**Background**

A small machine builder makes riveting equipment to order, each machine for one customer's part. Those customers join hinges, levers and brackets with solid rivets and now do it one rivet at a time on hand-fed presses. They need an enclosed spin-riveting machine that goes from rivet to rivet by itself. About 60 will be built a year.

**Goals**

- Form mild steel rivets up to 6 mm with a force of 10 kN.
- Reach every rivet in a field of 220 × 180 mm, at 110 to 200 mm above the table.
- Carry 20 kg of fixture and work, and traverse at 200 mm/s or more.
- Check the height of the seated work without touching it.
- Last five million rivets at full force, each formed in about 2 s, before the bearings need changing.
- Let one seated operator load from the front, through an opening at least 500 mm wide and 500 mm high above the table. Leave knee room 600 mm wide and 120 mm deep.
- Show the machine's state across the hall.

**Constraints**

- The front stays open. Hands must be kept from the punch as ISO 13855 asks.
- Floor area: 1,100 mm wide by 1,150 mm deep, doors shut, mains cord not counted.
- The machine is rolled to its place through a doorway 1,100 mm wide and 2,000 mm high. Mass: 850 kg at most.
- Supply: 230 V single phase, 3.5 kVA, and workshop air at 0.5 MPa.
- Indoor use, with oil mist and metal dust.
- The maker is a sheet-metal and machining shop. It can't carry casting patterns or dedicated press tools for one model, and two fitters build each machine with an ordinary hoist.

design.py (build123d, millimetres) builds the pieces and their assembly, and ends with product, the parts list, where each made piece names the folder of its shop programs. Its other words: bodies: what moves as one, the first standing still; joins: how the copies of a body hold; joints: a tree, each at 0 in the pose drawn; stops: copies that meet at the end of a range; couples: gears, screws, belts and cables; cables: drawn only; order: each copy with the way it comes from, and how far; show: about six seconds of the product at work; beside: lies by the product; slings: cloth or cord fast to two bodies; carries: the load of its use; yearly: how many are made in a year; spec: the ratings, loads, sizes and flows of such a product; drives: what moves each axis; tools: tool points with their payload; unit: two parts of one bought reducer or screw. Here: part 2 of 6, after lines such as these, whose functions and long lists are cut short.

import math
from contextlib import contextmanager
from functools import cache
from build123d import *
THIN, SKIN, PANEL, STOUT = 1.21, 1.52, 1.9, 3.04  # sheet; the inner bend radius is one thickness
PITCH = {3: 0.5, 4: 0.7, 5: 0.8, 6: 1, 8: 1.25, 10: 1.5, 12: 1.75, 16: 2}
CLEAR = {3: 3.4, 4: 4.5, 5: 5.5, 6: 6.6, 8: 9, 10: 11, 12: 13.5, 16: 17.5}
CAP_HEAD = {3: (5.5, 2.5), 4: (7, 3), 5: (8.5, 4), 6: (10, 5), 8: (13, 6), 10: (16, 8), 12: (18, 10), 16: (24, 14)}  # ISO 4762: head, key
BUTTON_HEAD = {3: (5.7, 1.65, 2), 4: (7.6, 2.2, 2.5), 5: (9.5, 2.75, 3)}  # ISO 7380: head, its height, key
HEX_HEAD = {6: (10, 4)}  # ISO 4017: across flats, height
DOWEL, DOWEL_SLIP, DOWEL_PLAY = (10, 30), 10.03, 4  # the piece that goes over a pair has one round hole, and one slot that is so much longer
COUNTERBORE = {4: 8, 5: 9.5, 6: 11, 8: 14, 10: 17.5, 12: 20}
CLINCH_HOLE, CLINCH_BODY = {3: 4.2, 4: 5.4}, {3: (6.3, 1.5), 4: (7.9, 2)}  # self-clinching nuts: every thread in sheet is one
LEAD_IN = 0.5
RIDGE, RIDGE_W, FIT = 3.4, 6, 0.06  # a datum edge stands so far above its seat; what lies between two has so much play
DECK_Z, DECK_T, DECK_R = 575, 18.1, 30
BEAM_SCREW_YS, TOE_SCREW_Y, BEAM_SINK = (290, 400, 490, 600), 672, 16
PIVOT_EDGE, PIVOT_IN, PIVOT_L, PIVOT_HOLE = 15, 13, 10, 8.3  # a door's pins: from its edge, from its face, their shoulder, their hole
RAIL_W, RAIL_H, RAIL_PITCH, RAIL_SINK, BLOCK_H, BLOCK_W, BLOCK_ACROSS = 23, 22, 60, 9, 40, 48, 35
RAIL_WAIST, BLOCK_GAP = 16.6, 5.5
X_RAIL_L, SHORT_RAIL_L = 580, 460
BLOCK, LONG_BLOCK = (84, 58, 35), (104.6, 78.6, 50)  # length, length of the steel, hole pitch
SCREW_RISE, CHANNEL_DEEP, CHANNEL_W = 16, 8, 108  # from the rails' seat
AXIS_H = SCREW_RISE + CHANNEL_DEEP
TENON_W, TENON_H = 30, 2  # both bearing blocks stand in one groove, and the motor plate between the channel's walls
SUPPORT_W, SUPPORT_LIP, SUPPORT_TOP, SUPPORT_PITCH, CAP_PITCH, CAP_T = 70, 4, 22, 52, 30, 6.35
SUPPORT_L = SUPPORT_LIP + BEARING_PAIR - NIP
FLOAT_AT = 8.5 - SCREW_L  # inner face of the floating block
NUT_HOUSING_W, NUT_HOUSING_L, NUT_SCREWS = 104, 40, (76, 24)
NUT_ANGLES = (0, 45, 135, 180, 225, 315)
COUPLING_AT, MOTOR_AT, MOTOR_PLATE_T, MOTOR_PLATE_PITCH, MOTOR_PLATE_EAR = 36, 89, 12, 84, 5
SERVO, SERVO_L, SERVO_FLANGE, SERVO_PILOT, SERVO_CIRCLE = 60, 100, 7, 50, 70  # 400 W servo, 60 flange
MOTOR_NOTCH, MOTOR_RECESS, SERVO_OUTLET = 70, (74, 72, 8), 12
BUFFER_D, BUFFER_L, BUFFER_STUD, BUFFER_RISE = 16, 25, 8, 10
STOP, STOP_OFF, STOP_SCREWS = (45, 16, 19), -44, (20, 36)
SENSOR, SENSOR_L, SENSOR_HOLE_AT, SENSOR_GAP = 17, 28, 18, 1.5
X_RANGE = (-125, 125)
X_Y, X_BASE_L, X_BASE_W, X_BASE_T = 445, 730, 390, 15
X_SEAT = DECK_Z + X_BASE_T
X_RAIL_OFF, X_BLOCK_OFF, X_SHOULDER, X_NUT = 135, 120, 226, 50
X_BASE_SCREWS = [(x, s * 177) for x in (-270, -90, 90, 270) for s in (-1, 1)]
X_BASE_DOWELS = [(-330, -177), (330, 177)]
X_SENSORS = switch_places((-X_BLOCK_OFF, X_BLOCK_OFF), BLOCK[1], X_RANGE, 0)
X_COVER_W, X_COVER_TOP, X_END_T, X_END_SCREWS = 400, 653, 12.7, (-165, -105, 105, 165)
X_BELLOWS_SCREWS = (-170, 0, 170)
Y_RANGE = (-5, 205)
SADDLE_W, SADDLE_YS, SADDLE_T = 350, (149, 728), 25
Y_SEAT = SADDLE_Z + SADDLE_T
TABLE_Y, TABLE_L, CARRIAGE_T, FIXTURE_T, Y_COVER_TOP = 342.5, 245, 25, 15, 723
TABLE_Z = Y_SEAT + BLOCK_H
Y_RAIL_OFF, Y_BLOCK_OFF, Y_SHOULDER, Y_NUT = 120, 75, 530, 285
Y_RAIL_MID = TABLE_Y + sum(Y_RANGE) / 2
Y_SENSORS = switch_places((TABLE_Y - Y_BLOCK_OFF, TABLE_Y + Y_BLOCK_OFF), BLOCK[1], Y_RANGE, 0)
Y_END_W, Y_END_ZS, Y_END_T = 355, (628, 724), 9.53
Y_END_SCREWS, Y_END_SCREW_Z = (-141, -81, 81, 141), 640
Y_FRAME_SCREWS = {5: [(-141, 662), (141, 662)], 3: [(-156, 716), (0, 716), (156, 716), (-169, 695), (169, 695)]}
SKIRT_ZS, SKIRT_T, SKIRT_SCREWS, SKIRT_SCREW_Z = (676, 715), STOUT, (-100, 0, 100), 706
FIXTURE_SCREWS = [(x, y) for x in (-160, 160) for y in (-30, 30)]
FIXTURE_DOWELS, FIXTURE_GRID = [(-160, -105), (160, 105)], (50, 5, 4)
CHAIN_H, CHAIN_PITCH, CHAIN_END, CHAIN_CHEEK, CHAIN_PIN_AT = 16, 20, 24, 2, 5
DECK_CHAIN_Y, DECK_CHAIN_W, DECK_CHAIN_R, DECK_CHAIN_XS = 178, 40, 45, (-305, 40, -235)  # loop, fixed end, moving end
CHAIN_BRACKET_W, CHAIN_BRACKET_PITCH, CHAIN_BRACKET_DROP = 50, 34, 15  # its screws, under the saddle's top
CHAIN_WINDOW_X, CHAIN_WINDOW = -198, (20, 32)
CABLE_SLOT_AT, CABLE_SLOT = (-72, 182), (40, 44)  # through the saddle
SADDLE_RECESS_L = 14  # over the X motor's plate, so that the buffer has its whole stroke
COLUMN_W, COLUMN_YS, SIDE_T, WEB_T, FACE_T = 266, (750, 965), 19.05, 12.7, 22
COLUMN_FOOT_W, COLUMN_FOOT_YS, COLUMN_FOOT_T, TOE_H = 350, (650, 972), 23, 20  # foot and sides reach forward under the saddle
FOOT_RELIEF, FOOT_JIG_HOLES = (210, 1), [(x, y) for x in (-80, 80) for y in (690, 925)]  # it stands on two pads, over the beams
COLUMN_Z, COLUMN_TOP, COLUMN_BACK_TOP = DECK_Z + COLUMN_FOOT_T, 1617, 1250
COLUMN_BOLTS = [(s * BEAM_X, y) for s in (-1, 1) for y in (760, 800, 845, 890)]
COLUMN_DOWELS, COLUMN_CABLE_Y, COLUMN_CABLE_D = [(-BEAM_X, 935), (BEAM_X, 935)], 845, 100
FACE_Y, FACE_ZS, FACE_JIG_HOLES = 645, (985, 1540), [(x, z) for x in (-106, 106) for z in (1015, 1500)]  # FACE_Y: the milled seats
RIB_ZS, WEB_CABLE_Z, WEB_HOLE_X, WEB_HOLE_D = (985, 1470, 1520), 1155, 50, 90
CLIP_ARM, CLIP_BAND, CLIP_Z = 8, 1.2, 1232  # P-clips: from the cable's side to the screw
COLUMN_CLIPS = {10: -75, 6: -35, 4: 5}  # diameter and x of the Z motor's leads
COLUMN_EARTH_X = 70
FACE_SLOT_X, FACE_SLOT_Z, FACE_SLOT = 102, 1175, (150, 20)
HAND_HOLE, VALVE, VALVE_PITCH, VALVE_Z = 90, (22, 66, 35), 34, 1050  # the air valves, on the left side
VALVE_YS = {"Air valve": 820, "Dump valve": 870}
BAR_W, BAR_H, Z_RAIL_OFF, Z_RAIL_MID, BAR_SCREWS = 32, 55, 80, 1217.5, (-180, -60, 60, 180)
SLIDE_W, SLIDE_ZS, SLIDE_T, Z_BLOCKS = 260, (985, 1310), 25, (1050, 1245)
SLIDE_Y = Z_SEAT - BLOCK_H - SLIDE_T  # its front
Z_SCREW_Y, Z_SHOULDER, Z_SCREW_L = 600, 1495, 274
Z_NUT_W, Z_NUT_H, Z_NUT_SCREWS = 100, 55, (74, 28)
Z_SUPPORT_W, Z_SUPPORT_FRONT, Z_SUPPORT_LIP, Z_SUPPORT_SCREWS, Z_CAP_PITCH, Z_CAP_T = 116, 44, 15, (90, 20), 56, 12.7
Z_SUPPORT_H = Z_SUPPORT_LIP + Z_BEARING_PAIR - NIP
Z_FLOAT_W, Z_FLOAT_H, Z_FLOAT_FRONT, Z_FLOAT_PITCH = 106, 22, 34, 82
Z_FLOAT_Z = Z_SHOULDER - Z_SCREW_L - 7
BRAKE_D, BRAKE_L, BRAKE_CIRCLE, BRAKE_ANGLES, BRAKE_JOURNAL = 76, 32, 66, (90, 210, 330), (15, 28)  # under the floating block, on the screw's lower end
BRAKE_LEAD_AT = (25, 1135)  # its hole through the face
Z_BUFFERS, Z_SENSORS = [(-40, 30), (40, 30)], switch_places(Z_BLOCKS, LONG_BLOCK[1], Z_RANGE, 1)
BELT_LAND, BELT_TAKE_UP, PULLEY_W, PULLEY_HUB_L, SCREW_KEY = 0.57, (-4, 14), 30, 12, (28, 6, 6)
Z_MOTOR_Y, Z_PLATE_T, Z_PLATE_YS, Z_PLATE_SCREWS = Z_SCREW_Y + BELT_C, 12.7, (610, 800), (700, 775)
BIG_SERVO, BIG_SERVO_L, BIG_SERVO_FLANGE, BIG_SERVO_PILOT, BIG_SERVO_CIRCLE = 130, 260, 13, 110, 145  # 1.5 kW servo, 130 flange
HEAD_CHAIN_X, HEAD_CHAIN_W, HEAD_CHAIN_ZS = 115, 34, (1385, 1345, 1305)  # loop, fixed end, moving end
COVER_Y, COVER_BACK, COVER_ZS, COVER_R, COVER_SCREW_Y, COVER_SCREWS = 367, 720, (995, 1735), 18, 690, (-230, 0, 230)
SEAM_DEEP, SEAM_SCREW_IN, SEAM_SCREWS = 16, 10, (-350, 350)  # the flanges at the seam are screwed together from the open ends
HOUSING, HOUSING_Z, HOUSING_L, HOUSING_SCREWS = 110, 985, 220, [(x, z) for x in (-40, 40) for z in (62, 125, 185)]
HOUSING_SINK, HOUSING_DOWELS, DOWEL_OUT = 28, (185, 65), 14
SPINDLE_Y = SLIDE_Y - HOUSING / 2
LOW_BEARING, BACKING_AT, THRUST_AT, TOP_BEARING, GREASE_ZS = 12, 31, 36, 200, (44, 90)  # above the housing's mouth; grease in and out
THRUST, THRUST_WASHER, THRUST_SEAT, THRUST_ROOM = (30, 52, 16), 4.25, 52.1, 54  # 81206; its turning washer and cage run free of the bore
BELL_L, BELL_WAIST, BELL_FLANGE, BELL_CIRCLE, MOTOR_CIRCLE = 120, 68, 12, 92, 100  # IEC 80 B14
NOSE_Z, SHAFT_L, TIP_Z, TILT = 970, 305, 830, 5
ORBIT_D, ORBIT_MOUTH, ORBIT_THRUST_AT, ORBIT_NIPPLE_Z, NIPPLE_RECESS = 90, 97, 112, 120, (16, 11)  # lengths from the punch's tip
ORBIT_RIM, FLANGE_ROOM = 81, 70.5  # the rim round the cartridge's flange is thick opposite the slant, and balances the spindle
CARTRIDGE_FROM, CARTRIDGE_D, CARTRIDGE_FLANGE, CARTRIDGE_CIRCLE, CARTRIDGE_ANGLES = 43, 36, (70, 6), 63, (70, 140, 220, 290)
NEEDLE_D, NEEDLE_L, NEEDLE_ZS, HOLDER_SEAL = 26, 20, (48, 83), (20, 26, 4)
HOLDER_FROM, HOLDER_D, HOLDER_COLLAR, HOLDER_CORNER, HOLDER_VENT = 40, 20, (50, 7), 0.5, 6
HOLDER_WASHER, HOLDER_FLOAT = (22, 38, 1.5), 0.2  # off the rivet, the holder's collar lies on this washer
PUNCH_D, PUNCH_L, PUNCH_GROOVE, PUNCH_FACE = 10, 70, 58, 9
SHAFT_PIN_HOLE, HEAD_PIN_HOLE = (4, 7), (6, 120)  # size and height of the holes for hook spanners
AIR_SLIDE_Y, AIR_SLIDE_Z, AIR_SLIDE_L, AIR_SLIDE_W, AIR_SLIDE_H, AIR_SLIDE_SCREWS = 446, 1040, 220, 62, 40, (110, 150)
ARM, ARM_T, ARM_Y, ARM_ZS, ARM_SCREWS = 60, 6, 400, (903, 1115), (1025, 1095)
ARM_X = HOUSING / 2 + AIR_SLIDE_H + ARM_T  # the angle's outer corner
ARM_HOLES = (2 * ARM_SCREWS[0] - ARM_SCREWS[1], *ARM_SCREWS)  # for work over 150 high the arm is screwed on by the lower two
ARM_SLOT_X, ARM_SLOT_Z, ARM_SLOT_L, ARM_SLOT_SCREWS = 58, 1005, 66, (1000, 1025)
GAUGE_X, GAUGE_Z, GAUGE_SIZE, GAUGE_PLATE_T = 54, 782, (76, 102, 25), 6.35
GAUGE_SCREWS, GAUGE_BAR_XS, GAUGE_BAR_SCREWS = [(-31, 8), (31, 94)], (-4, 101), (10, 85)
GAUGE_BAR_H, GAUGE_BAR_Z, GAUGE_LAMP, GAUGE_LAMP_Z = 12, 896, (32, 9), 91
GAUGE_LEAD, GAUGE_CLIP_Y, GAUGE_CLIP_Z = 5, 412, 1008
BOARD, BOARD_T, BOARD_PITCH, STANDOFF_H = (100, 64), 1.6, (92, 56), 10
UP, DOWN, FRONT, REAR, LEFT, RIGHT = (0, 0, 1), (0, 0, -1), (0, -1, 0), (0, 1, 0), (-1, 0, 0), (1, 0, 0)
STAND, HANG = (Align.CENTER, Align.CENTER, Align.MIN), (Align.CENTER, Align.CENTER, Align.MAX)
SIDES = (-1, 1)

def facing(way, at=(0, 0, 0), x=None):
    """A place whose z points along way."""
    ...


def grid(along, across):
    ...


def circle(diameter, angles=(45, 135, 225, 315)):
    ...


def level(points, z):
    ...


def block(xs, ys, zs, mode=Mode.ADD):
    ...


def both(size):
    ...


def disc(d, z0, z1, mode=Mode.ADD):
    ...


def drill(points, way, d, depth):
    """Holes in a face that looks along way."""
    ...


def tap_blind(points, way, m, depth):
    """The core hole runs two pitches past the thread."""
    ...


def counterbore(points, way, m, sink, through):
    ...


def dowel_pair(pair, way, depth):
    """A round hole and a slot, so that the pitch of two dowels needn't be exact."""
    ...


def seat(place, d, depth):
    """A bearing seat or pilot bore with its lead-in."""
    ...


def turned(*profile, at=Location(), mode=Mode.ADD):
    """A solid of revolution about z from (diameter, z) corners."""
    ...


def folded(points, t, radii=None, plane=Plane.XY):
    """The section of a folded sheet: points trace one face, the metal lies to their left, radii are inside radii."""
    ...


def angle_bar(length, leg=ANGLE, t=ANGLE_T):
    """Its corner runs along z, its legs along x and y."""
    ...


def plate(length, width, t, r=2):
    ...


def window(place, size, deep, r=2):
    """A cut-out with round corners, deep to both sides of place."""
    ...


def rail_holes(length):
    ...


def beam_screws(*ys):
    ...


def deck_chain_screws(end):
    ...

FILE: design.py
@cache
def make_motor_plate():
    """For a 60 mm servo flange: pilot 50, bolt circle 70."""
    with BuildPart() as mount:
        with BuildSketch() as outline:
            Rectangle(SERVO + 4, SERVO)
            with Locations((0, (MOTOR_PLATE_EAR - AXIS_H) / 2)):
                Rectangle(CHANNEL_W - FIT, MOTOR_PLATE_EAR + AXIS_H)
            fillet([v for v in outline.vertices() if abs(v.X) < SERVO * 0.6 and -AXIS_H - 1 < v.Y < MOTOR_PLATE_EAR + 1], 3.5)
        extrude(amount=-MOTOR_PLATE_T)
        seat(Pos(0, 0, 0), SERVO_PILOT, MOTOR_PLATE_T)
        drill(level(circle(SERVO_CIRCLE), 0), UP, 5, MOTOR_PLATE_T)
        drill([(x, MOTOR_PLATE_EAR, -MOTOR_PLATE_T / 2) for x in both(MOTOR_PLATE_PITCH)], REAR, CLEAR[6], MOTOR_PLATE_EAR + AXIS_H)
    return mount.part


X_DRIVE = facing(RIGHT, (X_SHOULDER, X_Y, X_SEAT + SCREW_RISE), REAR)
Y_DRIVE = facing(REAR, (0, Y_SHOULDER, Y_SEAT + SCREW_RISE), LEFT)


def spot(place, *point):
    """A point of a piece, in the machine."""
    return tuple((place * Pos(*point)).position)


def support_screws():
    return [(x, u) for x in both(SUPPORT_PITCH) for u in (SUPPORT_L / 2 - SUPPORT_LIP, FLOAT_AT - SUPPORT_L / 2)]


def motor_plate_screws():
    return [(x, MOTOR_AT - MOTOR_PLATE_T / 2) for x in both(MOTOR_PLATE_PITCH)]


def stop_faces(nut, travel):
    """Where each stop block begins and which way it runs: the nut's housing meets their buffers at the ends of its travel."""
    return (nut + travel[0] - NUT_HOUSING_L - BUFFER_L, -1), (nut + travel[1] + BUFFER_L, 1)


def stop_screws(nut, travel):
    return [(STOP_OFF, u + way * x) for u, way in stop_faces(nut, travel) for x in STOP_SCREWS]


def drive_holes(drive, nut, travel):
    return [spot(drive, x, 0, u)[:2] for x, u in support_screws() + motor_plate_screws() + stop_screws(nut, travel)]


SENSOR_OFF = BLOCK_W / 2 + SENSOR_GAP  # from a rail's middle to the face of its switches
X_BLOCKS = [(x, X_Y + y) for x, y in grid(2 * X_BLOCK_OFF, 2 * X_RAIL_OFF)]
Y_BLOCKS = [(x, TABLE_Y + y) for x, y in grid(2 * Y_RAIL_OFF, 2 * Y_BLOCK_OFF)]
X_RAIL_SCREWS = [(x, X_Y + s * X_RAIL_OFF) for s in SIDES for x in rail_holes(X_RAIL_L)]
Y_RAIL_SCREWS = [(s * Y_RAIL_OFF, Y_RAIL_MID + y) for s in SIDES for y in rail_holes(SHORT_RAIL_L)]
X_BLOCK_SCREWS = [(x + u, y + v) for x, y in X_BLOCKS for u, v in grid(BLOCK[2], BLOCK_ACROSS)]
Y_BLOCK_SCREWS = [(x + v, y + u) for x, y in Y_BLOCKS for u, v in grid(BLOCK[2], BLOCK_ACROSS)]
X_NUT_SCREWS = [(X_NUT - NUT_HOUSING_L / 2 + u, X_Y + v) for v, u in grid(*NUT_SCREWS)]
Y_NUT_SCREWS = [(v, Y_NUT - NUT_HOUSING_L / 2 + u) for v, u in grid(*NUT_SCREWS)]
# Every rail is pushed against a datum edge on its inner side, and each slide against the blocks of one rail.
X_RAIL_EDGE, Y_RAIL_EDGE = X_RAIL_OFF - RAIL_W / 2, Y_RAIL_OFF - RAIL_W / 2
X_BLOCK_EDGE, Y_BLOCK_EDGE, BLOCK_ROOM = X_Y - X_RAIL_OFF - BLOCK_W / 2, Y_RAIL_OFF + BLOCK_W / 2, 1
LAND_SCREWS = [(x, y) for x, y in X_BLOCK_SCREWS if abs(x) < Y_RAIL_EDGE]
CHAIN_BRACKET_SCREWS = [(-SADDLE_W / 2, DECK_CHAIN_Y + y, -CHAIN_BRACKET_DROP) for y in both(CHAIN_BRACKET_PITCH)]


def make_x_base():
    """The rails' seat is z = 0."""
    with BuildPart() as base:
        block(both(X_BASE_L), [X_Y + y for y in both(X_BASE_W)], (-X_BASE_T, 0))
        for s in SIDES:
            block(both(X_BASE_L), (X_Y + s * X_RAIL_EDGE, X_Y + s * (X_RAIL_EDGE - RIDGE_W)), (0, RIDGE))
        for wide, deep in ((CHANNEL_W, CHANNEL_DEEP), (TENON_W, CHANNEL_DEEP + TENON_H)):
            block(both(X_BASE_L), [X_Y + y for y in both(wide)], (-deep, 0), Mode.SUBTRACT)
        window(Pos(X_BASE_L / 2, X_Y), (X_BASE_L - 2 * (X_SHOULDER + MOTOR_AT - 2 * MOTOR_PLATE_T), MOTOR_NOTCH), X_BASE_T, 10)
        drill(level(X_RAIL_SCREWS + drive_holes(X_DRIVE, X_NUT - X_SHOULDER, X_RANGE), 0), UP, 6, X_BASE_T)
        drill([(x, X_Y - X_RAIL_OFF + SENSOR_OFF + SENSOR_HOLE_AT, 0) for x in X_SENSORS], UP, 4, X_BASE_T)
        counterbore([(x, X_Y + y, 0) for x, y in X_BASE_SCREWS], UP, 8, 8.5, X_BASE_T)
        dowel_pair([(x, X_Y + y, 0) for x, y in X_BASE_DOWELS], UP, X_BASE_T)
        for s in SIDES:
            tap_blind([(s * X_BASE_L / 2, X_Y + y, -X_BASE_T / 2) for y in X_END_SCREWS], (s, 0, 0), 5, 15)
    return base.part


def x_end_plate():
    """x runs across the stage, y up from the deck."""
    high = X_COVER_TOP - DECK_Z
    with BuildPart() as end:
        block(both(X_COVER_W), (0.5, high), (0, X_END_T))
        drill([(x, X_BASE_T / 2, X_END_T) for x in X_END_SCREWS], UP, CLEAR[5], X_END_T)
        drill([(x, high - 7, X_END_T) for x in X_BELLOWS_SCREWS], UP, CLEAR[3], X_END_T)
    return end.part


def make_x_end_plate():
    return x_end_plate()


def make_x_motor_end_plate():
    """Notched for the motor, and beside it for the switches' leads."""
    with BuildPart() as end:
        add(x_end_plate())
        window(Pos(0, 0), (MOTOR_NOTCH, 2 * (X_BASE_T + SCREW_RISE + SERVO / 2 + 3)), X_END_T, 4)
        window(Pos(-65, 28), (26, 26), X_END_T, 5)
    return end.part


def make_saddle():
    """Rides on the X blocks and is the bed of the Y axis. The Y rails' seat is z = 0."""
    with BuildPart() as saddle:
        block(both(SADDLE_W), SADDLE_YS, (-SADDLE_T, 0))
        block(both(2 * Y_RAIL_EDGE), SADDLE_YS, (0, RIDGE))
        block(both(SADDLE_W), (X_BLOCK_EDGE - RIDGE_W, X_BLOCK_EDGE), (-SADDLE_T - RIDGE, -SADDLE_T))
        for wide, deep in ((CHANNEL_W, CHANNEL_DEEP), (TENON_W, CHANNEL_DEEP + TENON_H)):
            block(both(wide), SADDLE_YS, (-deep, RIDGE), Mode.SUBTRACT)
        window(Pos(0, SADDLE_YS[1]), (MOTOR_NOTCH, 2 * (SADDLE_YS[1] - Y_SHOULDER - MOTOR_AT + 2 * MOTOR_PLATE_T)), SADDLE_T, 10)
        window(Pos(*CABLE_SLOT_AT), CABLE_SLOT, SADDLE_T, 10)
        window(Pos(SADDLE_W / 2, X_Y, -SADDLE_T), (2 * SADDLE_RECESS_L, MOTOR_RECESS[0]), MOTOR_RECESS[2], 10)
        drill(level(Y_RAIL_SCREWS + drive_holes(Y_DRIVE, Y_NUT - Y_SHOULDER, Y_RANGE), 0), UP, 6, SADDLE_T)
        tap_blind([(SENSOR_OFF + SENSOR_HOLE_AT - Y_RAIL_OFF, y, RIDGE) for y in Y_SENSORS], UP, 4, 12)
        tap_blind(CHAIN_BRACKET_SCREWS, LEFT, 4, 9)
        counterbore(level(X_BLOCK_SCREWS, 0), UP, 6, 7, SADDLE_T)
        drill(level(LAND_SCREWS, RIDGE), UP, COUNTERBORE[8], RIDGE)
        counterbore(level(X_NUT_SCREWS, -CHANNEL_DEEP), UP, 6, 7, SADDLE_T)
        for y, way in zip(SADDLE_YS, (FRONT, REAR)):
            tap_blind([(x, y, Y_END_SCREW_Z - Y_SEAT) for x in Y_END_SCREWS], way, 5, 10)
    return saddle.part


def make_chain_bracket():
    """Carries the deck chain's moving end beside the saddle; the cables drop through its window. Its top is z = 0."""
    side = -SADDLE_W / 2
    with BuildPart() as bracket:
        section = folded([(side, -CHAIN_BRACKET_DROP - 9), (side, 0), (DECK_CHAIN_XS[2] - 3, 0)], STOUT, plane=Plane.XZ.offset(-DECK_CHAIN_Y))
        extrude(section, CHAIN_BRACKET_W / 2, both=True)
        window(Pos(CHAIN_WINDOW_X, DECK_CHAIN_Y), CHAIN_WINDOW, STOUT, 5)
        drill(level(deck_chain_screws(2), 0), UP, CLEAR[4], STOUT)
        drill(CHAIN_BRACKET_SCREWS, RIGHT, CLEAR[4], STOUT)
    return bracket.part


@cache
def make_y_end_plate():
    """y is the height above the floor, z points out of the stage."""
    with BuildPart() as end:
        block(both(Y_END_W), Y_END_ZS, (0, Y_END_T))
        counterbore(level([(x, Y_END_SCREW_Z) for x in Y_END_SCREWS] + Y_FRAME_SCREWS[5], Y_END_T), UP, 5, 5, Y_END_T)
        drill(level(Y_FRAME_SCREWS[3], Y_END_T), UP, CLEAR[3], Y_END_T)
    return end.part


def make_carriage():
    with BuildPart() as carriage:
        Box(SADDLE_W, TABLE_L, CARRIAGE_T + RIDGE, align=HANG)
        block((-Y_BLOCK_EDGE, Y_BLOCK_EDGE + BLOCK_ROOM), both(TABLE_L), (-CARRIAGE_T - RIDGE, -CARRIAGE_T), Mode.SUBTRACT)
        window(Pos(0, TABLE_L / 2, -CARRIAGE_T), (MOTOR_RECESS[0], 2 * MOTOR_RECESS[1]), MOTOR_RECESS[2], 10)  # passes over the motor
        counterbore([(x, y - TABLE_Y, 0) for x, y in Y_BLOCK_SCREWS + Y_NUT_SCREWS], UP, 6, 7, CARRIAGE_T)
        drill(level(FIXTURE_SCREWS, 0), UP, 8, CARRIAGE_T + RIDGE)
        drill(level(FIXTURE_DOWELS, 0), UP, 10, CARRIAGE_T + RIDGE)  # reamed
        for s in SIDES:
            tap_blind([(s * SADDLE_W / 2, y, SKIRT_SCREW_Z - TABLE_Z - CARRIAGE_T) for y in SKIRT_SCREWS], (s, 0, 0), 4, 7)
    return carriage.part


def make_fixture_plate():
    pitch, along, across = FIXTURE_GRID
    with BuildPart() as table:
        Box(SADDLE_W, TABLE_L, FIXTURE_T, align=HANG)
        counterbore(level(FIXTURE_SCREWS, 0), UP, 8, 8.5, FIXTURE_T)
        dowel_pair(level(FIXTURE_DOWELS, 0), UP, FIXTURE_T)
        with Locations((-125, 0), (125, 0)):  # reamed, for the fixture
            Hole(10 / 2)
        with GridLocations(pitch, pitch, along, across):  # M8 for the fixture
            Hole(8 / 2)
    return table.part


@cache
def make_skirt():
    with BuildPart() as skirt:
        add(plate(TABLE_L, SKIRT_ZS[1] - SKIRT_ZS[0], SKIRT_T))
        drill([(x, SKIRT_SCREW_Z - sum(SKIRT_ZS) / 2, 0) for x in SKIRT_SCREWS], DOWN, CLEAR[4], SKIRT_T)
    return skirt.part


# ======================================================================== Column
FACE_BACK = FACE_Y + FACE_T
WEB_W = COLUMN_W - 2 * SIDE_T
BAR_BOLTS = [(s * Z_RAIL_OFF, Z_RAIL_MID + z) for s in SIDES for z in BAR_SCREWS]
Z_SUPPORT_BOLTS = [(x, Z_SHOULDER - Z_SUPPORT_LIP + Z_SUPPORT_H / 2 + z) for x, z in grid(*Z_SUPPORT_SCREWS)]
Z_FLOAT_BOLTS = [(x, Z_FLOAT_Z) for x in both(Z_FLOAT_PITCH)]
WEB_BACK = COLUMN_YS[1] - WEB_T  # the inside of the column's back
HEAD_CHAIN_SCREWS = [[(HEAD_CHAIN_X + x, z - CHAIN_END / 2) for x in both(HEAD_CHAIN_W - 18)] for z in HEAD_CHAIN_ZS[1:]]
VALVE_SCREWS = [(y + off, VALVE_Z) for y in VALVE_YS.values() for off in both(VALVE_PITCH)]
# The sunk seats of the face: (left, right), (bottom, top). Their walls locate bars and bearing blocks, and the upper wall takes the riveting force.
Z_SUPPORT_TOP, SEAT_R, BAR_EDGE = Z_SHOULDER - Z_SUPPORT_LIP + Z_SUPPORT_H, 10, Z_RAIL_OFF - BAR_W / 2
BAR_SEAT_ZS = (FACE_ZS[0] - 2 * SEAT_R, Z_RAIL_MID + SHORT_RAIL_L / 2 + SEAT_R + 1)
FACE_SEATS = [(both(Z_FLOAT_W), (BAR_SEAT_ZS[0], Z_SHOULDER)), (both(Z_SUPPORT_W), (Z_SUPPORT_TOP - Z_SUPPORT_H - SEAT_R - 1, Z_SUPPORT_TOP)),
              *[((s * BAR_EDGE, s * (BAR_EDGE + BAR_W + 2)), BAR_SEAT_ZS) for s in SIDES]]
SEAT_CORNERS = [(x, Z_SUPPORT_TOP) for x in both(Z_SUPPORT_W)]


def make_column_foot():
    """Its pads and their holes are machined on the welded, stress-relieved column, square to the face's seats."""
    with BuildPart() as foot:
        block(both(COLUMN_FOOT_W), COLUMN_FOOT_YS, (0, COLUMN_FOOT_T))
        fillet(foot.edges().filter_by(Axis.Z), 8)
        block(both(FOOT_RELIEF[0]), COLUMN_FOOT_YS, (0, FOOT_RELIEF[1]), Mode.SUBTRACT)
        drill(level(FOOT_JIG_HOLES, 0), DOWN, CLEAR[8], COLUMN_FOOT_T)
        drill(level(COLUMN_BOLTS, 0), DOWN, CLEAR[16], COLUMN_FOOT_T)
        drill(level(beam_screws(TOE_SCREW_Y), 0), DOWN, 12, COLUMN_FOOT_T)
        dowel_pair(level(COLUMN_DOWELS, 0), DOWN, COLUMN_FOOT_T)
        drill([(0, COLUMN_CABLE_Y, 0)], DOWN, COLUMN_CABLE_D, COLUMN_FOOT_T)
    return foot.part


@cache
def make_column_side():
    """x is the machine's y, y its height."""
    (front, back), toe = COLUMN_YS, COLUMN_FOOT_YS[0] + 8
    outline = [(toe, COLUMN_Z), (back, COLUMN_Z), (back, COLUMN_BACK_TOP), (Z_PLATE_YS[1], COLUMN_TOP), (FACE_BACK, COLUMN_TOP), (FACE_BACK, FACE_ZS[0]),
               (front - 40, FACE_ZS[0]), (front, FACE_ZS[0] - 40), (front, COLUMN_Z + TOE_H), (toe, COLUMN_Z + TOE_H)]
    with BuildPart() as side:
        with BuildSketch():
            Polygon(*outline, align=None)
            with Locations((COLUMN_CABLE_Y, WEB_CABLE_Z)):
                Circle(HAND_HOLE / 2, mode=Mode.SUBTRACT)
        extrude(amount=SIDE_T)
        drill([(COVER_SCREW_Y, sum(COVER_ZS) / 2 + z, 0) for z in COVER_SCREWS] + level(VALVE_SCREWS, 0), DOWN, 4, SIDE_T)
        tap_blind([(y, COLUMN_TOP, SIDE_T / 2) for y in Z_PLATE_SCREWS], REAR, 8, 15)
    return side.part


def column_web(top, hole_x, hole_d):
    with BuildPart() as web:
        block(both(WEB_W), (COLUMN_Z, top), (0, WEB_T))
        drill([(hole_x, WEB_CABLE_Z, 0)], DOWN, hole_d, WEB_T)
    return web.part


def make_column_front():
    return column_web(FACE_ZS[1], WEB_HOLE_X, WEB_HOLE_D)


def make_column_back():
    with BuildPart() as back:
        add(column_web(COLUMN_BACK_TOP, 0, 100))
        drill([(x + d / 2 + CLIP_ARM, CLIP_Z, 0) for d, x in COLUMN_CLIPS.items()] + [(COLUMN_EARTH_X, CLIP_Z, 0)], DOWN, 4, WEB_T)
    return back.part


@cache
def make_column_rib():
    with BuildPart() as rib:
        Box(WEB_W, COLUMN_YS[0] - FACE_BACK, WEB_T, align=STAND)
        Hole(15)
    return rib.part


def make_face_plate():
    """Its seats are z = 0, y is the height above the floor. Seats and threads are machined on the welded, stress-relieved column."""
    with BuildPart() as face:
        block(both(COLUMN_W), FACE_ZS, (-FACE_T, RIDGE))
        with BuildSketch():
            for xs, zs in FACE_SEATS:
                with Locations((sum(xs) / 2, sum(zs) / 2)):
                    RectangleRounded(abs(xs[1] - xs[0]), zs[1] - zs[0], SEAT_R)
            with Locations(*SEAT_CORNERS):  # room for the block's square corners
                Circle(SEAT_R)
        extrude(amount=RIDGE, mode=Mode.SUBTRACT)
        for m, points in ((8, BAR_BOLTS + Z_FLOAT_BOLTS), (10, Z_SUPPORT_BOLTS), (4, HEAD_CHAIN_SCREWS[0]), (CLEAR[8], FACE_JIG_HOLES), (13, [BRAKE_LEAD_AT])):
            drill(level(points, RIDGE), UP, m, FACE_T + RIDGE)
        with BuildSketch(Plane.XY.offset(RIDGE)):
            with Locations((FACE_SLOT_X, FACE_SLOT_Z)):  # the head's cables
                SlotOverall(*FACE_SLOT, rotation=90)
        extrude(amount=-FACE_T - RIDGE, mode=Mode.SUBTRACT)
    return face.part


# ======================================================================== Z feed
@cache
def make_rail_bar():
    """The rail's seat is z = 0, y runs up."""
    with BuildPart() as bar:
        Box(BAR_W, SHORT_RAIL_L, BAR_H, align=HANG)
        block((RAIL_W / 2, BAR_W / 2), both(SHORT_RAIL_L), (0, RIDGE))  # the rail's datum edge
        tap_blind([(0, y, 0) for y in rail_holes(SHORT_RAIL_L)], UP, 6, 15)
        counterbore([(0, y, 0) for y in BAR_SCREWS], UP, 8, 25, BAR_H)
        tap_blind([(-BAR_W / 2, z - Z_RAIL_MID, 4 - SENSOR_HOLE_AT) for z in Z_SENSORS], LEFT, 4, 9.5)
    return bar.part


def make_z_support():
    """Holds two 25 x 62 screw-support bearings; z = 0 is their shoulder."""
    top, back = Z_SUPPORT_H - Z_SUPPORT_LIP, FACE_Y - Z_SCREW_Y
    with BuildPart() as support:
        block(both(Z_SUPPORT_W - FIT), (-Z_SUPPORT_FRONT, back), (-Z_SUPPORT_LIP, top))
        seat(Pos(0, 0, top), 62, top)
        Hole(50 / 2)
        tap_blind(level(grid(Z_CAP_PITCH, Z_CAP_PITCH), top), UP, 8, 15)
        counterbore([(x, -Z_SUPPORT_FRONT, z - Z_SHOULDER) for x, z in Z_SUPPORT_BOLTS], FRONT, 10, 35, Z_SUPPORT_FRONT + back)
    return support.part


def make_z_bearing_cap():
    with BuildPart() as cap:
        add(plate(80, 80, Z_CAP_T, 8))
        Hole(50 / 2)
        with GridLocations(Z_CAP_PITCH, Z_CAP_PITCH, 2, 2):
            Hole(CLEAR[8] / 2)
    return cap.part


def make_z_floating_block():
    back = FACE_Y - Z_SCREW_Y
    with BuildPart() as support:
        block(both(Z_FLOAT_W - FIT), (-Z_FLOAT_FRONT, back), both(Z_FLOAT_H))
        seat(Pos(0, 0, Z_FLOAT_H / 2), 52, Z_FLOAT_H - 2.5)  # the 6205 floats 0.5 above the lip
        Hole(44 / 2)
        counterbore([(x, -Z_FLOAT_FRONT, 0) for x in both(Z_FLOAT_PITCH)], FRONT, 8, 25, Z_FLOAT_FRONT + back)
        tap_blind(level(circle(BRAKE_CIRCLE, BRAKE_ANGLES), -Z_FLOAT_H / 2), DOWN, 4, 9)
    return support.part


def make_z_nut_housing():
    """For the nut of a 32 x 5 ball screw: body 50, bolt circle 65."""
    front = SLIDE_Y + SLIDE_T - Z_SCREW_Y
    with BuildPart() as housing:
        block(both(Z_NUT_W), (front, FACE_Y - Z_SCREW_Y - 5), (-Z_NUT_H, 0))
        seat(Pos(0, 0, 0), 50, Z_NUT_H)
        tap_blind(level(circle(65, NUT_ANGLES), 0), UP, 8, 16)
        for z, way in ((0, UP), (-Z_NUT_H, DOWN)):
            tap_blind(level(Z_BUFFERS, z), way, 6, BUFFER_STUD + 2)
        tap_blind([(x, front, z - Z_NUT_H / 2) for x, z in grid(*Z_NUT_SCREWS)], FRONT, 10, 19)
    return housing.part


def make_z_motor_plate():
    """For a 130 mm servo flange: pilot 110, bolt circle 145. The slots tighten the belt, and let it off over the flanges."""
    with BuildPart() as mount:
        block(both(COLUMN_W), [y - Z_MOTOR_Y for y in Z_PLATE_YS], (-Z_PLATE_T, 0))
        seat(Pos(0, 0, 0), BIG_SERVO_PILOT, Z_PLATE_T)
        drill(level(circle(BIG_SERVO_CIRCLE), 0), UP, 8, Z_PLATE_T)
        with BuildSketch():
            with Locations(*[(x, y - Z_MOTOR_Y + sum(BELT_TAKE_UP) / 2) for x in both(COLUMN_W - SIDE_T) for y in Z_PLATE_SCREWS]):
                SlotCenterToCenter(BELT_TAKE_UP[1] - BELT_TAKE_UP[0], CLEAR[8], rotation=90)
        extrude(amount=-Z_PLATE_T, mode=Mode.SUBTRACT)
    return mount.part


Z_BLOCK_SCREWS = [(s * Z_RAIL_OFF + v, z + u) for s in SIDES for z in Z_BLOCKS for u, v in grid(LONG_BLOCK[2], BLOCK_ACROSS)]
Z_NUT_BOLTS = [(x, SLIDE_ZS[1] - Z_NUT_H / 2 + z) for x, z in grid(*Z_NUT_SCREWS)]
Z_BLOCK_EDGE, Z_NUT_EDGE, HOUSING_SEAT = Z_RAIL_OFF - BLOCK_W / 2, SLIDE_ZS[1] - Z_NUT_H, HOUSING + 1


def make_z_slide():
    """The spindle housing's sunk seat is z = 0, y is the height above the floor. The land on its back lies against the right blocks, and under the nut's housing."""
    with BuildPart() as slide:
        block(both(SLIDE_W), SLIDE_ZS, (-SLIDE_T, RIDGE))
        block(both(HOUSING_SEAT), SLIDE_ZS, (0, RIDGE), Mode.SUBTRACT)
        block((BLOCK_ROOM - Z_BLOCK_EDGE, Z_BLOCK_EDGE), (SLIDE_ZS[0], Z_NUT_EDGE), (-SLIDE_T - RIDGE, -SLIDE_T))
        counterbore(level(Z_BLOCK_SCREWS, RIDGE), UP, 6, 7 + RIDGE, SLIDE_T + RIDGE)
        counterbore(level(Z_NUT_BOLTS, 0), UP, 10, 11, SLIDE_T)
        drill([(x, HOUSING_Z + z, 0) for x, z in HOUSING_SCREWS], UP, 10, SLIDE_T + RIDGE)
        drill([(0, HOUSING_Z + z, 0) for z in HOUSING_DOWELS], UP, DOWEL[0], SLIDE_T + RIDGE)  # reamed
        drill(level(HEAD_CHAIN_SCREWS[1], RIDGE), UP, 4, SLIDE_T + RIDGE)
    return slide.part


# ======================================================================== Spindle and riveting head
SPINDLE_SEAT, LOW_SEAT_L, SPINDLE_PASSAGE = 61.98, BACKING_AT - 1, 34  # N6 for the 6206
RING_ROOM, RING_ROOM_L = 54, 2  # under the upper 6206: only its outer ring lies on the shoulder
THRUST_SEAT_L = THRUST_WASHER + 0.5
HOUSING_BORE = [(63, 0), (SPINDLE_SEAT, LEAD_IN), (SPINDLE_SEAT, LOW_SEAT_L), (THRUST_ROOM, LOW_SEAT_L),  # seal and 6206
                *[(d, THRUST_AT + THRUST[2] - THRUST_SEAT_L) for d in (THRUST_ROOM, THRUST_SEAT)], *[(d, THRUST_AT + THRUST[2]) for d in (THRUST_SEAT, SPINDLE_PASSAGE)],  # 81206
                *[(d, TOP_BEARING - RING_ROOM_L) for d in (SPINDLE_PASSAGE, RING_ROOM)],
                (RING_ROOM, TOP_BEARING), (SPINDLE_SEAT, TOP_BEARING), (SPINDLE_SEAT, HOUSING_L - LEAD_IN), (63, HOUSING_L)]  # 6206 and the bell's pilot
HOUSING_PINS, NIPPLE_STUB, NIPPLE_THREAD = [(0, HOUSING / 2, z) for z in HOUSING_DOWELS], 5.5, 8

def make_spindle_housing():
    """It hangs on two dowels of the slide, and is screwed on from the front."""
    with BuildPart() as housing:
        Box(HOUSING, HOUSING, HOUSING_L, align=STAND)
        turned((0, 0), *HOUSING_BORE, (0, HOUSING_L), mode=Mode.SUBTRACT)
        counterbore([(x, -HOUSING / 2, z) for x, z in HOUSING_SCREWS], FRONT, 10, HOUSING_SINK, HOUSING)
        dowel_pair(HOUSING_PINS, REAR, DOWEL_OUT + 2)
        tap_blind(level(circle(BELL_CIRCLE), HOUSING_L), UP, 6, 12)
        tap_blind([(HOUSING / 2, AIR_SLIDE_Y - SPINDLE_Y, AIR_SLIDE_Z - HOUSING_Z + z) for z in AIR_SLIDE_SCREWS], RIGHT, 5, 12)
        drill([(-HOUSING / 2, 0, z) for z in GREASE_ZS], LEFT, 6 - PITCH[6], HOUSING / 2)
        drill([(-HOUSING / 2, 0, GREASE_ZS[0])], LEFT, 6, NIPPLE_THREAD)
    return housing.part


COLLAR_L = HOUSING_Z + LOW_BEARING - NOSE_Z
JOURNAL_END = HOUSING_Z + TOP_BEARING + 15 - NOSE_Z
THREAD_END = JOURNAL_END + 11
SHAFT_OUTSIDE = [(38, 0), (40, 1), (40, COLLAR_L), (30, COLLAR_L), (30, THREAD_END - 1), (28, THREAD_END), (19, THREAD_END), (19, SHAFT_L - 1), (17, SHAFT_L)]
SHAFT_RELIEF = [(30, JOURNAL_END - 18), (29.2, JOURNAL_END - 21), (29.2, COLLAR_L + 41), (30, COLLAR_L + 38)]  # between the journals
NOSE_PILOT, NOSE_PILOT_L, NOSE_THREAD, NOSE_THREAD_END = 26, 8, 20, 33  # M20 x 1.5, right-handed: the spindle turns clockwise from above and draws it tight
SPINDLE_KEY, SPINDLE_KEY_AT, KEYWAY_DEEP = (22, 6, 6), SHAFT_L - 15, 3.5


def keyway(size, at, shaft_d, deep):
    """A round-ended keyway on the +x side of a shaft along z."""
    with BuildSketch(Plane.YZ.offset(shaft_d / 2 - deep)) as slot:
        with Locations((0, at)):
            SlotOverall(*size[:2], rotation=90)
    extrude(slot.sketch, deep + 1, mode=Mode.SUBTRACT)


def make_spindle_shaft():
    """z = 0 is its nose. The M30 x 1.5 thread takes the KM6 nut."""
    with BuildPart() as shaft:
        turned((0, 0), *SHAFT_OUTSIDE, (0, SHAFT_L))
        turned(*SHAFT_RELIEF, mode=Mode.SUBTRACT)
        for s in SIDES:
            drill([(0, s * 40 / 2, SHAFT_PIN_HOLE[1])], (0, s, 0), SHAFT_PIN_HOLE[0], SHAFT_PIN_HOLE[0])
        seat(facing(DOWN), NOSE_PILOT, NOSE_PILOT_L + 1)
        drill([(0, 0, 0)], DOWN, NOSE_THREAD, NOSE_THREAD_END + 3)
        drill([(0, 0, 0)], DOWN, NOSE_THREAD - 1.5, NOSE_THREAD_END + 7)
        keyway(SPINDLE_KEY, SPINDLE_KEY_AT, 19, KEYWAY_DEEP)
    return shaft.part


BELL_OUTSIDE = [(60.94, -3), (61.94, -2.5), (61.94, 0), (108, 0), (108, BELL_FLANGE), (BELL_WAIST, BELL_FLANGE), (BELL_WAIST, BELL_L - BELL_FLANGE), (120, BELL_L - BELL_FLANGE), (120, BELL_L)]
BELL_INSIDE = [(81, BELL_L), (80, BELL_L - LEAD_IN), (80, BELL_L - 4), (50, BELL_L - 4), (50, -3)]  # IEC 80 B14 spigot
BELL_WINDOW, BELL_WINDOW_DEEP = (-14.5, 96.5, 12), 25


def make_motor_bell():
    with BuildPart() as bell:
        turned(*BELL_OUTSIDE, *BELL_INSIDE)
        drill(level(circle(BELL_CIRCLE), 0), DOWN, CLEAR[6], BELL_FLANGE)
        drill(level(circle(MOTOR_CIRCLE), BELL_L), UP, CLEAR[6], BELL_FLANGE)
        drill([(BELL_WINDOW[0], -BELL_WAIST / 2, BELL_WINDOW[1])], FRONT, BELL_WINDOW[2], BELL_WINDOW_DEEP)  # the way to the coupling's screw
    return bell.part


ORBIT_TOP, ORBIT_FLOOR = NOSE_Z - TIP_Z, ORBIT_THRUST_AT + THRUST[2]
ORBIT_OUTSIDE = [(ORBIT_D, ORBIT_RIM), (ORBIT_D, ORBIT_TOP - 6), (ORBIT_D - 12, ORBIT_TOP),
                 (NOSE_PILOT - 0.03, ORBIT_TOP), (NOSE_PILOT - 0.03, ORBIT_TOP + NOSE_PILOT_L - LEAD_IN), (NOSE_PILOT - 1.03, ORBIT_TOP + NOSE_PILOT_L),
                 (NOSE_THREAD - 2.4, ORBIT_TOP + NOSE_PILOT_L), (NOSE_THREAD - 2.4, ORBIT_TOP + NOSE_PILOT_L + 3), (NOSE_THREAD, ORBIT_TOP + NOSE_PILOT_L + 3),
                 (NOSE_THREAD, ORBIT_TOP + NOSE_THREAD_END - 1), (NOSE_THREAD - 2, ORBIT_TOP + NOSE_THREAD_END)]
ORBIT_NIPPLE = (NIPPLE_RECESS[1] - ORBIT_D / 2, 0, ORBIT_NIPPLE_Z)  # sunk in the thick wall


def make_orbital_head():
    """The origin is the punch's tip, where the slanted bore crosses the spindle's axis. The bore holds the 81206, and the cartridge closes it."""
    slant = Rot(0, TILT, 0)
    mouth = slant * facing(DOWN, (0, 0, ORBIT_MOUTH))
    with BuildPart() as head:
        turned((0, ORBIT_RIM), *ORBIT_OUTSIDE, (0, ORBIT_TOP + NOSE_THREAD_END))
        with Locations(mouth):
            Cylinder(FLANGE_ROOM / 2, ORBIT_MOUTH, align=STAND, mode=Mode.SUBTRACT)
            Cylinder(THRUST_SEAT / 2, ORBIT_FLOOR - ORBIT_MOUTH, align=HANG, mode=Mode.SUBTRACT)
        seat(mouth, THRUST_ROOM, ORBIT_FLOOR - THRUST_SEAT_L - ORBIT_MOUTH)
        tap_blind([spot(slant, x, y, ORBIT_MOUTH) for x, y in circle(CARTRIDGE_CIRCLE, CARTRIDGE_ANGLES)], spot(slant, *DOWN), 4, 12)
        for s in SIDES:
            drill([(0, s * ORBIT_D / 2, HEAD_PIN_HOLE[1])], (0, s, 0), HEAD_PIN_HOLE[0], HEAD_PIN_HOLE[0])
        drill([(-ORBIT_D / 2, 0, ORBIT_NIPPLE_Z)], LEFT, *NIPPLE_RECESS)
        drill([ORBIT_NIPPLE], LEFT, 6, NIPPLE_THREAD)
        drill([ORBIT_NIPPLE], LEFT, 6 - PITCH[6], THRUST_ROOM / 2)
    return head.part


COLLAR_AT = ORBIT_THRUST_AT - HOLDER_COLLAR[1]
WASHER_AT, CARTRIDGE_TOP, CARTRIDGE_SEAT = COLLAR_AT - HOLDER_FLOAT - HOLDER_WASHER[2], COLLAR_AT - 1, ORBIT_MOUTH - CARTRIDGE_FLANGE[1]
CARTRIDGE_OUTSIDE = [(CARTRIDGE_D - 4, CARTRIDGE_FROM), (CARTRIDGE_D, CARTRIDGE_FROM + 2), (CARTRIDGE_D, CARTRIDGE_SEAT - 6), (CARTRIDGE_D + 12, CARTRIDGE_SEAT), (CARTRIDGE_FLANGE[0], CARTRIDGE_SEAT),
                     (CARTRIDGE_FLANGE[0], ORBIT_MOUTH), (THRUST_ROOM - FIT, ORBIT_MOUTH), (THRUST_ROOM - FIT, CARTRIDGE_TOP - LEAD_IN), (THRUST_ROOM - FIT - 2 * LEAD_IN, CARTRIDGE_TOP)]
NEEDLE_SEAT = 25.98  # N6 for the HK2020
CARTRIDGE_INSIDE = [(NEEDLE_SEAT + 2 * LEAD_IN, CARTRIDGE_FROM), (NEEDLE_SEAT, CARTRIDGE_FROM + LEAD_IN), (NEEDLE_SEAT, NEEDLE_ZS[0] + NEEDLE_L), (NEEDLE_D - 2, NEEDLE_ZS[0] + NEEDLE_L),
                    (NEEDLE_D - 2, NEEDLE_ZS[1]), (NEEDLE_SEAT, NEEDLE_ZS[1]), (NEEDLE_SEAT, WASHER_AT - LEAD_IN), (NEEDLE_SEAT + 2 * LEAD_IN, WASHER_AT),
                    (HOLDER_WASHER[1] + 0.2, WASHER_AT), (HOLDER_WASHER[1] + 0.2, CARTRIDGE_TOP)]


def make_needle_cartridge():
    """Guides the holder in two HK2020, each pressed against the land between them, and keeps it in the head."""
    with BuildPart() as cartridge:
        turned(*CARTRIDGE_OUTSIDE, *CARTRIDGE_INSIDE[::-1])
        drill(level(circle(CARTRIDGE_CIRCLE, CARTRIDGE_ANGLES), CARTRIDGE_SEAT), DOWN, CLEAR[4], CARTRIDGE_FLANGE[1])
    return cartridge.part


HOLDER_TOP = ORBIT_FLOOR - THRUST_SEAT_L
HOLDER_OUTSIDE = [(HOLDER_D - 1, HOLDER_FROM), (HOLDER_D, HOLDER_FROM + 1.5), (HOLDER_D, COLLAR_AT), (HOLDER_COLLAR[0], COLLAR_AT), (HOLDER_COLLAR[0], ORBIT_THRUST_AT),
                  (THRUST[0], ORBIT_THRUST_AT), (THRUST[0], HOLDER_TOP - LEAD_IN), (THRUST[0] - 2 * LEAD_IN, HOLDER_TOP)]
HOLDER_INSIDE = [(PUNCH_D + 2 * LEAD_IN, HOLDER_FROM), (PUNCH_D, HOLDER_FROM + LEAD_IN), (PUNCH_D, PUNCH_L - HOLDER_CORNER), (PUNCH_D - 2 * HOLDER_CORNER, PUNCH_L)]
PUNCH_OUTSIDE = [(PUNCH_FACE, 0), (PUNCH_D - 0.04, 3), (PUNCH_D - 0.04, PUNCH_GROOVE - 1), (7.5, PUNCH_GROOVE - 1), (7.5, PUNCH_GROOVE + 1), (PUNCH_D - 0.04, PUNCH_GROOVE + 1), (PUNCH_D - 0.04, PUNCH_L - 1), (PUNCH_D - 2.04, PUNCH_L)]


def make_punch_holder():
    """Its collar backs the whole face of the 81206."""
    with BuildPart() as holder:
        turned((0, HOLDER_FROM), *HOLDER_OUTSIDE, (0, HOLDER_TOP))
        roots = holder.edges().filter_by(GeomType.CIRCLE).filter_by_position(Axis.Z, COLLAR_AT, ORBIT_THRUST_AT).sort_by(SortBy.RADIUS)[:2]
        fillet(roots, HOLDER_CORNER)
        turned((0, HOLDER_FROM), *HOLDER_INSIDE, (0, PUNCH_L), mode=Mode.SUBTRACT)
        disc(HOLDER_VENT, PUNCH_L, HOLDER_TOP, Mode.SUBTRACT)  # lets the air out from behind the O-ring, and old grease when the punch is out
    return holder.part


def make_punch():
    with BuildPart() as punch:
        turned((0, 0), *PUNCH_OUTSIDE, (0, PUNCH_L))
    return punch.part


def make_gauge_arm():
    """x runs to the rear across the air slide, y to the left, z up."""
    mid = sum(ARM_ZS) / 2
    with BuildPart() as arm:
        add(angle_bar(ARM_ZS[1] - ARM_ZS[0], ARM, ARM_T))
        drill([(AIR_SLIDE_Y - ARM_Y, 0, z - mid) for z in ARM_HOLES], FRONT, CLEAR[5], ARM_T)
        drill([(GAUGE_CLIP_Y + GAUGE_LEAD / 2 + CLIP_ARM - ARM_Y, 0, GAUGE_CLIP_Z - mid)], FRONT, 4, ARM_T)
        with BuildSketch(Plane.YZ):
            with Locations((ARM_X - ARM_SLOT_X, ARM_SLOT_Z - mid)):  # sets the gauge's height
                SlotOverall(ARM_SLOT_L, CLEAR[5], rotation=90)
        extrude(amount=ARM_T, mode=Mode.SUBTRACT)
    return arm.part


def make_gauge_plate():
    """y is the height above the floor; its front is z = 0."""
    wide, bar = GAUGE_SIZE[0] + 6, GAUGE_BAR_Z + GAUGE_BAR_H / 2
    with BuildPart() as mount:
        block([GAUGE_X + x for x in both(wide)], (GAUGE_Z - 3, bar), (-GAUGE_PLATE_T, 0))
        block(GAUGE_BAR_XS, (bar - GAUGE_BAR_H - 2, bar), (-GAUGE_PLATE_T, 0))
        block((ARM_X - ARM, ARM_X - ARM_T - 1), (bar, ARM_SLOT_SCREWS[1] + 12), (-GAUGE_PLATE_T, 0))
        drill([(ARM_SLOT_X, z, 0) for z in ARM_SLOT_SCREWS], UP, 5, GAUGE_PLATE_T)
        drill([(GAUGE_X + x, GAUGE_Z + z, 0) for x, z in GAUGE_SCREWS] + [(x, GAUGE_BAR_Z, 0) for x in GAUGE_BAR_SCREWS], UP, 4, GAUGE_PLATE_T)
    return mount.part


def make_gauge_bar():
    """Guards the gauge's top and its lead."""
    with BuildPart() as bar:
        block(GAUGE_BAR_XS, both(GAUGE_BAR_H), (0, 20))
        drill([(x, 0, 20) for x in GAUGE_BAR_SCREWS], UP, CLEAR[4], 20)
    return bar.part


@cache
def make_head_cover():
    """Top and bottom are alike, so that one cover serves both sides."""
    side = COLUMN_W / 2 + PANEL
    with BuildPart() as cover:
        extrude(folded([(0, COVER_Y + SEAM_DEEP), (0, COVER_Y), (side, COVER_Y), (side, COVER_BACK)], PANEL, (PANEL, COVER_R - PANEL)), (COVER_ZS[1] - COVER_ZS[0]) / 2, both=True)
        drill([(side, COVER_SCREW_Y, z) for z in COVER_SCREWS], RIGHT, CLEAR[4], PANEL)
        drill([(0, COVER_Y + SEAM_SCREW_IN, z) for z in SEAM_SCREWS], LEFT, CLEAR[4], PANEL)
    return cover.part


# ======================================================================== Bought: fasteners
def hexagon(across, z0, z1, mode=Mode.ADD):
    with BuildSketch(Plane.XY.offset(z0)) as outline:
        RegularPolygon(across / 2, 6, major_radius=False)
    extrude(outline.sketch, z1 - z0, mode=mode)


def shank(m, length):
    return (0, -length), (0.8 * m, -length), (m, 0.1 * m - length), (m, 0)


@cache
def make_cap_screw(m, length):
    head, key = CAP_HEAD[m]
    with BuildPart() as screw:
        turned(*shank(m, length), (head, 0), (head, 0.9 * m), (head - 0.2 * m, m), (0, m))
        hexagon(key, 0.45 * m, m, Mode.SUBTRACT)
    return screw.part


@cache
def make_button_screw(m, length):
    head, high, key = BUTTON_HEAD[m]
    with BuildPart() as screw:
        turned(*shank(m, length), (head, 0), (head, 0.15 * high), (0.9 * head, 0.4 * high), (1.25 * key, high), (0, high))
        hexagon(key, 0.3 * high, high, Mode.SUBTRACT)
    return screw.part


@cache
def make_hex_bolt(m, length):
    with BuildPart() as bolt:
        turned(*shank(m, length), (0, 0))
        hexagon(HEX_HEAD[m][0], 0, HEX_HEAD[m][1])
    return bolt.part


@cache
def make_ring(bore, outside, high):
    with BuildPart() as ring:
        turned((bore, 0), (outside, 0), (outside, high), (bore, high))
    return ring.part


@cache
def make_dowel():
    with BuildPart() as dowel:
        disc(DOWEL[0], 0, DOWEL[1])
        chamfer(dowel.edges().filter_by(GeomType.CIRCLE), 1)
    return dowel.part


@cache
def make_clinch_nut(m):
    body, high = CLINCH_BODY[m]
    with BuildPart() as nut:
        turned((m, -0.9), (CLINCH_HOLE[m], -0.9), (CLINCH_HOLE[m], 0), (body, 0), (body, high), (m, high))
    return nut.part


@cache
def make_nyloc_nut():
    with BuildPart() as nut:
        hexagon(10, 0, 5.2)
        turned((0, 5.2), (9.4, 5.2), (8, 7), (0, 7))
        Hole(6 / 2)
    return nut.part


@cache
def make_weld_stud():
    with BuildPart() as stud:
        turned((0, 0), (5.5, 0), (5.5, 0.75), (5, 1), (3.5, 1), (3.5, 2), (4, 2), (4, 11.6), (3.2, 12), (0, 12))
    return stud.part


@cache
def make_clinch_stud():
    """Its head lies flush in the sheet at z = 0."""
    with BuildPart() as stud:
        turned((0, 0), (4, 0), (4, 11.52), (3.1, 12), (0, 12))
    return stud.part


@cache
def make_flange_nut():
    with BuildPart() as nut:
        turned((0, 0), (10, 0), (10, 0.8), (7, 1.6), (0, 1.6))
        hexagon(7, 0, 4.6)
        Hole(4 / 2)
    return nut.part


@cache
def make_pivot_screw():
    """Shoulder screw: z = 0 is the shoulder's end."""
    with BuildPart() as screw:
        turned(*shank(6, 11), (8, 0), (8, PIVOT_L), (13, PIVOT_L), (13, PIVOT_L + 5.5), (0, PIVOT_L + 5.5))
        hexagon(4, PIVOT_L + 2.2, PIVOT_L + 5.5, Mode.SUBTRACT)
    return screw.part


@cache
def make_buffer():
    with BuildPart() as buffer:
        turned(*shank(6, BUFFER_STUD), (BUFFER_D, 0), (BUFFER_D, BUFFER_L - 1), (BUFFER_D - 2, BUFFER_L), (0, BUFFER_L))
    return buffer.part


def make_p_clip(d):
    """Closed round a cable along y; it lies on z = 0, with its screw toward +x."""
    with BuildPart() as clip:
        block((0, d / 2 + CLIP_ARM + 5), both(10), (0, 2 * CLIP_BAND))
        with Locations(facing(REAR, (0, 0, d / 2 + CLIP_BAND))):
            disc(d + 2 * CLIP_BAND - 0.02, -5, 5)
            disc(d, -5, 5, Mode.SUBTRACT)
        with Locations((d / 2 + CLIP_ARM, 0)):
            Hole(CLEAR[4] / 2)
    return clip.part


@cache
def make_standoff():
    with BuildPart() as post:
        turned(*shank(3, 6), (0, 0))
        hexagon(5.5, 0, STANDOFF_H)
        disc(3, STANDOFF_H - 7, STANDOFF_H, Mode.SUBTRACT)
    return post.part


def make_grease_nipple(elbow=False):
    """DIN 71412, M6: form A, or form C with its head toward +x."""
    across, high, knee, out, way = (9, 12.5, 8, 4.5, RIGHT) if elbow else (7, 3, 3, 0, UP)
    head = facing(way, (0, 0, knee))
    with BuildPart() as nipple:
        turned((0, -NIPPLE_STUB), (4.8, -NIPPLE_STUB), (6, 0.6 - NIPPLE_STUB), (6, 0), (0, 0))
        with BuildSketch():
            RegularPolygon(across / 2, 6, major_radius=False, rotation=30)
        extrude(amount=high)
        turned((0, 0), *[(6, 0)] * elbow, *[(d, out + z) for d, z in ((6, 0), (4.9, 1.4), (4.9, 2.8), (6.5, 3.8), (6.5, 4.9), (3.2, 7.5), (0, 7.5))], at=head)
        with Locations(head * Pos(0, 0, out + 7.5)):
            Cylinder(1, 1, mode=Mode.SUBTRACT)
            with Locations((0, 0, -0.9)):
                Sphere(0.9)  # the ball that closes it
        disc(2.5, -NIPPLE_STUB, knee, Mode.SUBTRACT)
    return nipple.part


def make_key(length, wide, high):
    """DIN 6885 A; it lies along z and stands out toward +x."""
    with BuildPart() as key:
        with BuildSketch(Plane.YZ):
            SlotOverall(length, wide, rotation=90)
        extrude(amount=high)
    return key.part


@cache
def make_locknut(thread, outside, face, high):
    with BuildPart() as nut:
        turned((thread, 0), (face, 0), (face, 0.6), (outside, 2), (outside, high), (thread, high))
        with PolarLocations(outside / 2, 4, 45):
            Box(4, 5, high, align=STAND, mode=Mode.SUBTRACT)
    return nut.part


@cache
def make_circlip(groove, outside, t):
    with BuildPart() as clip:
        add(make_ring(groove, outside, t))
        block((0, outside), both(2.5), (0, t), Mode.SUBTRACT)
    return clip.part


# ======================================================================== Bought: bearings, seals, guides, screws
def inner_ring_d(bore, outside):
    return bore + 0.32 * (outside - bore)


@cache
def make_inner_ring(bore, outside, wide):
    return make_ring(bore, inner_ring_d(bore, outside), wide)


@cache
def make_outer_ring(bore, outside, wide):
    """With its balls and shields."""
    return make_ring(inner_ring_d(bore, outside) + 0.6, outside, wide)


@cache
def make_shaft_washer(bore, outside, high):
    """With its rollers and cage."""
    with BuildPart() as washer:
        turned((bore, 0.9), (bore + 1.8, 0), (outside, 0), (outside, high - THRUST_WASHER), (bore, high - THRUST_WASHER))
    return washer.part


@cache
def make_housing_washer(bore, outside, high):
    with BuildPart() as washer:
        turned((bore + 2, high - THRUST_WASHER), (outside, high - THRUST_WASHER), (outside, high - 0.9), (outside - 1.8, high), (bore + 2, high))
    return washer.part


@cache
def make_needle_cup():
    """The drawn cup is made over size, and closes in its bore."""
    with BuildPart() as cup:
        turned((21, 0), (NEEDLE_D, 0), (NEEDLE_D, NEEDLE_L), (21, NEEDLE_L), (21, NEEDLE_L - 1), (24.05, NEEDLE_L - 1), (24.05, 1), (21, 1))
    return cup.part


def make_lip_seal(shaft, outside, wide):
    wall, web = min(2.5, (outside - shaft) / 4), min(2, wide / 3)
    with BuildPart() as seal:
        turned((shaft + 1.2 * wall, 0), (outside, 0), (outside, wide), (outside - wall, wide), (outside - wall, web), (shaft + 1.6 * wall, web), (shaft + 1.6 * wall, wide - 0.5),
               (shaft + 0.8 * wall, wide - 0.5), (shaft, wide - web), (shaft + wall, web))
    return seal.part


def make_o_ring():
    with BuildPart() as ring:
        Torus((7.5 + 1.5) / 2, 1.5 / 2)
    return ring.part


def rail_section(play):
    w, waist, top = RAIL_W / 2 + play, RAIL_WAIST / 2 + play, RAIL_H + play
    half = [(w, -play), (w, 10), (waist, 12.8), (waist, 15), (w, 17.6), (w, top - 1), (w - 1, top)]
    with BuildSketch(Plane.YZ) as section:
        Polygon(*half, *[(-y, z) for y, z in half[::-1]], align=None)
    return section.sketch


@cache
def make_rail(length):
    with BuildPart() as rail:
        extrude(rail_section(0), length / 2, both=True)
        with Locations(*[(x, 0, RAIL_H) for x in rail_holes(length)]):
            CounterBoreHole(7 / 2, COUNTERBORE[6] / 2, RAIL_SINK)
    return rail.part


@cache
def make_guide_block(length, steel, pitch):
    with BuildPart() as guide:
        block(both(steel), both(BLOCK_W), (BLOCK_GAP, BLOCK_H))
        block(both(length), both(BLOCK_W - 1.5), (BLOCK_GAP, BLOCK_H - 2))  # end caps with wipers
        extrude(rail_section(0.15), length, both=True, mode=Mode.SUBTRACT)
        drill(level(grid(pitch, BLOCK_ACROSS), BLOCK_H), UP, 6, 8)
    return guide.part


def ball_screw_ends(d, length, journal, bearing, groove, clip, journal_l, end, end_l):
    """z = 0 is the shoulder at the fixed bearing; the thread lies below it."""
    seat_end = -length - bearing
    turned((0, seat_end - 4), (journal - 1, seat_end - 4), (journal, seat_end - 3.5), (journal, seat_end - clip), (groove, seat_end - clip), (groove, seat_end), (journal, seat_end), (journal, -length),
           (d, -length), (d, 0), (journal, 0), (journal, journal_l), (end, journal_l), (end, end_l - LEAD_IN), (end - 1, end_l), (0, end_l))
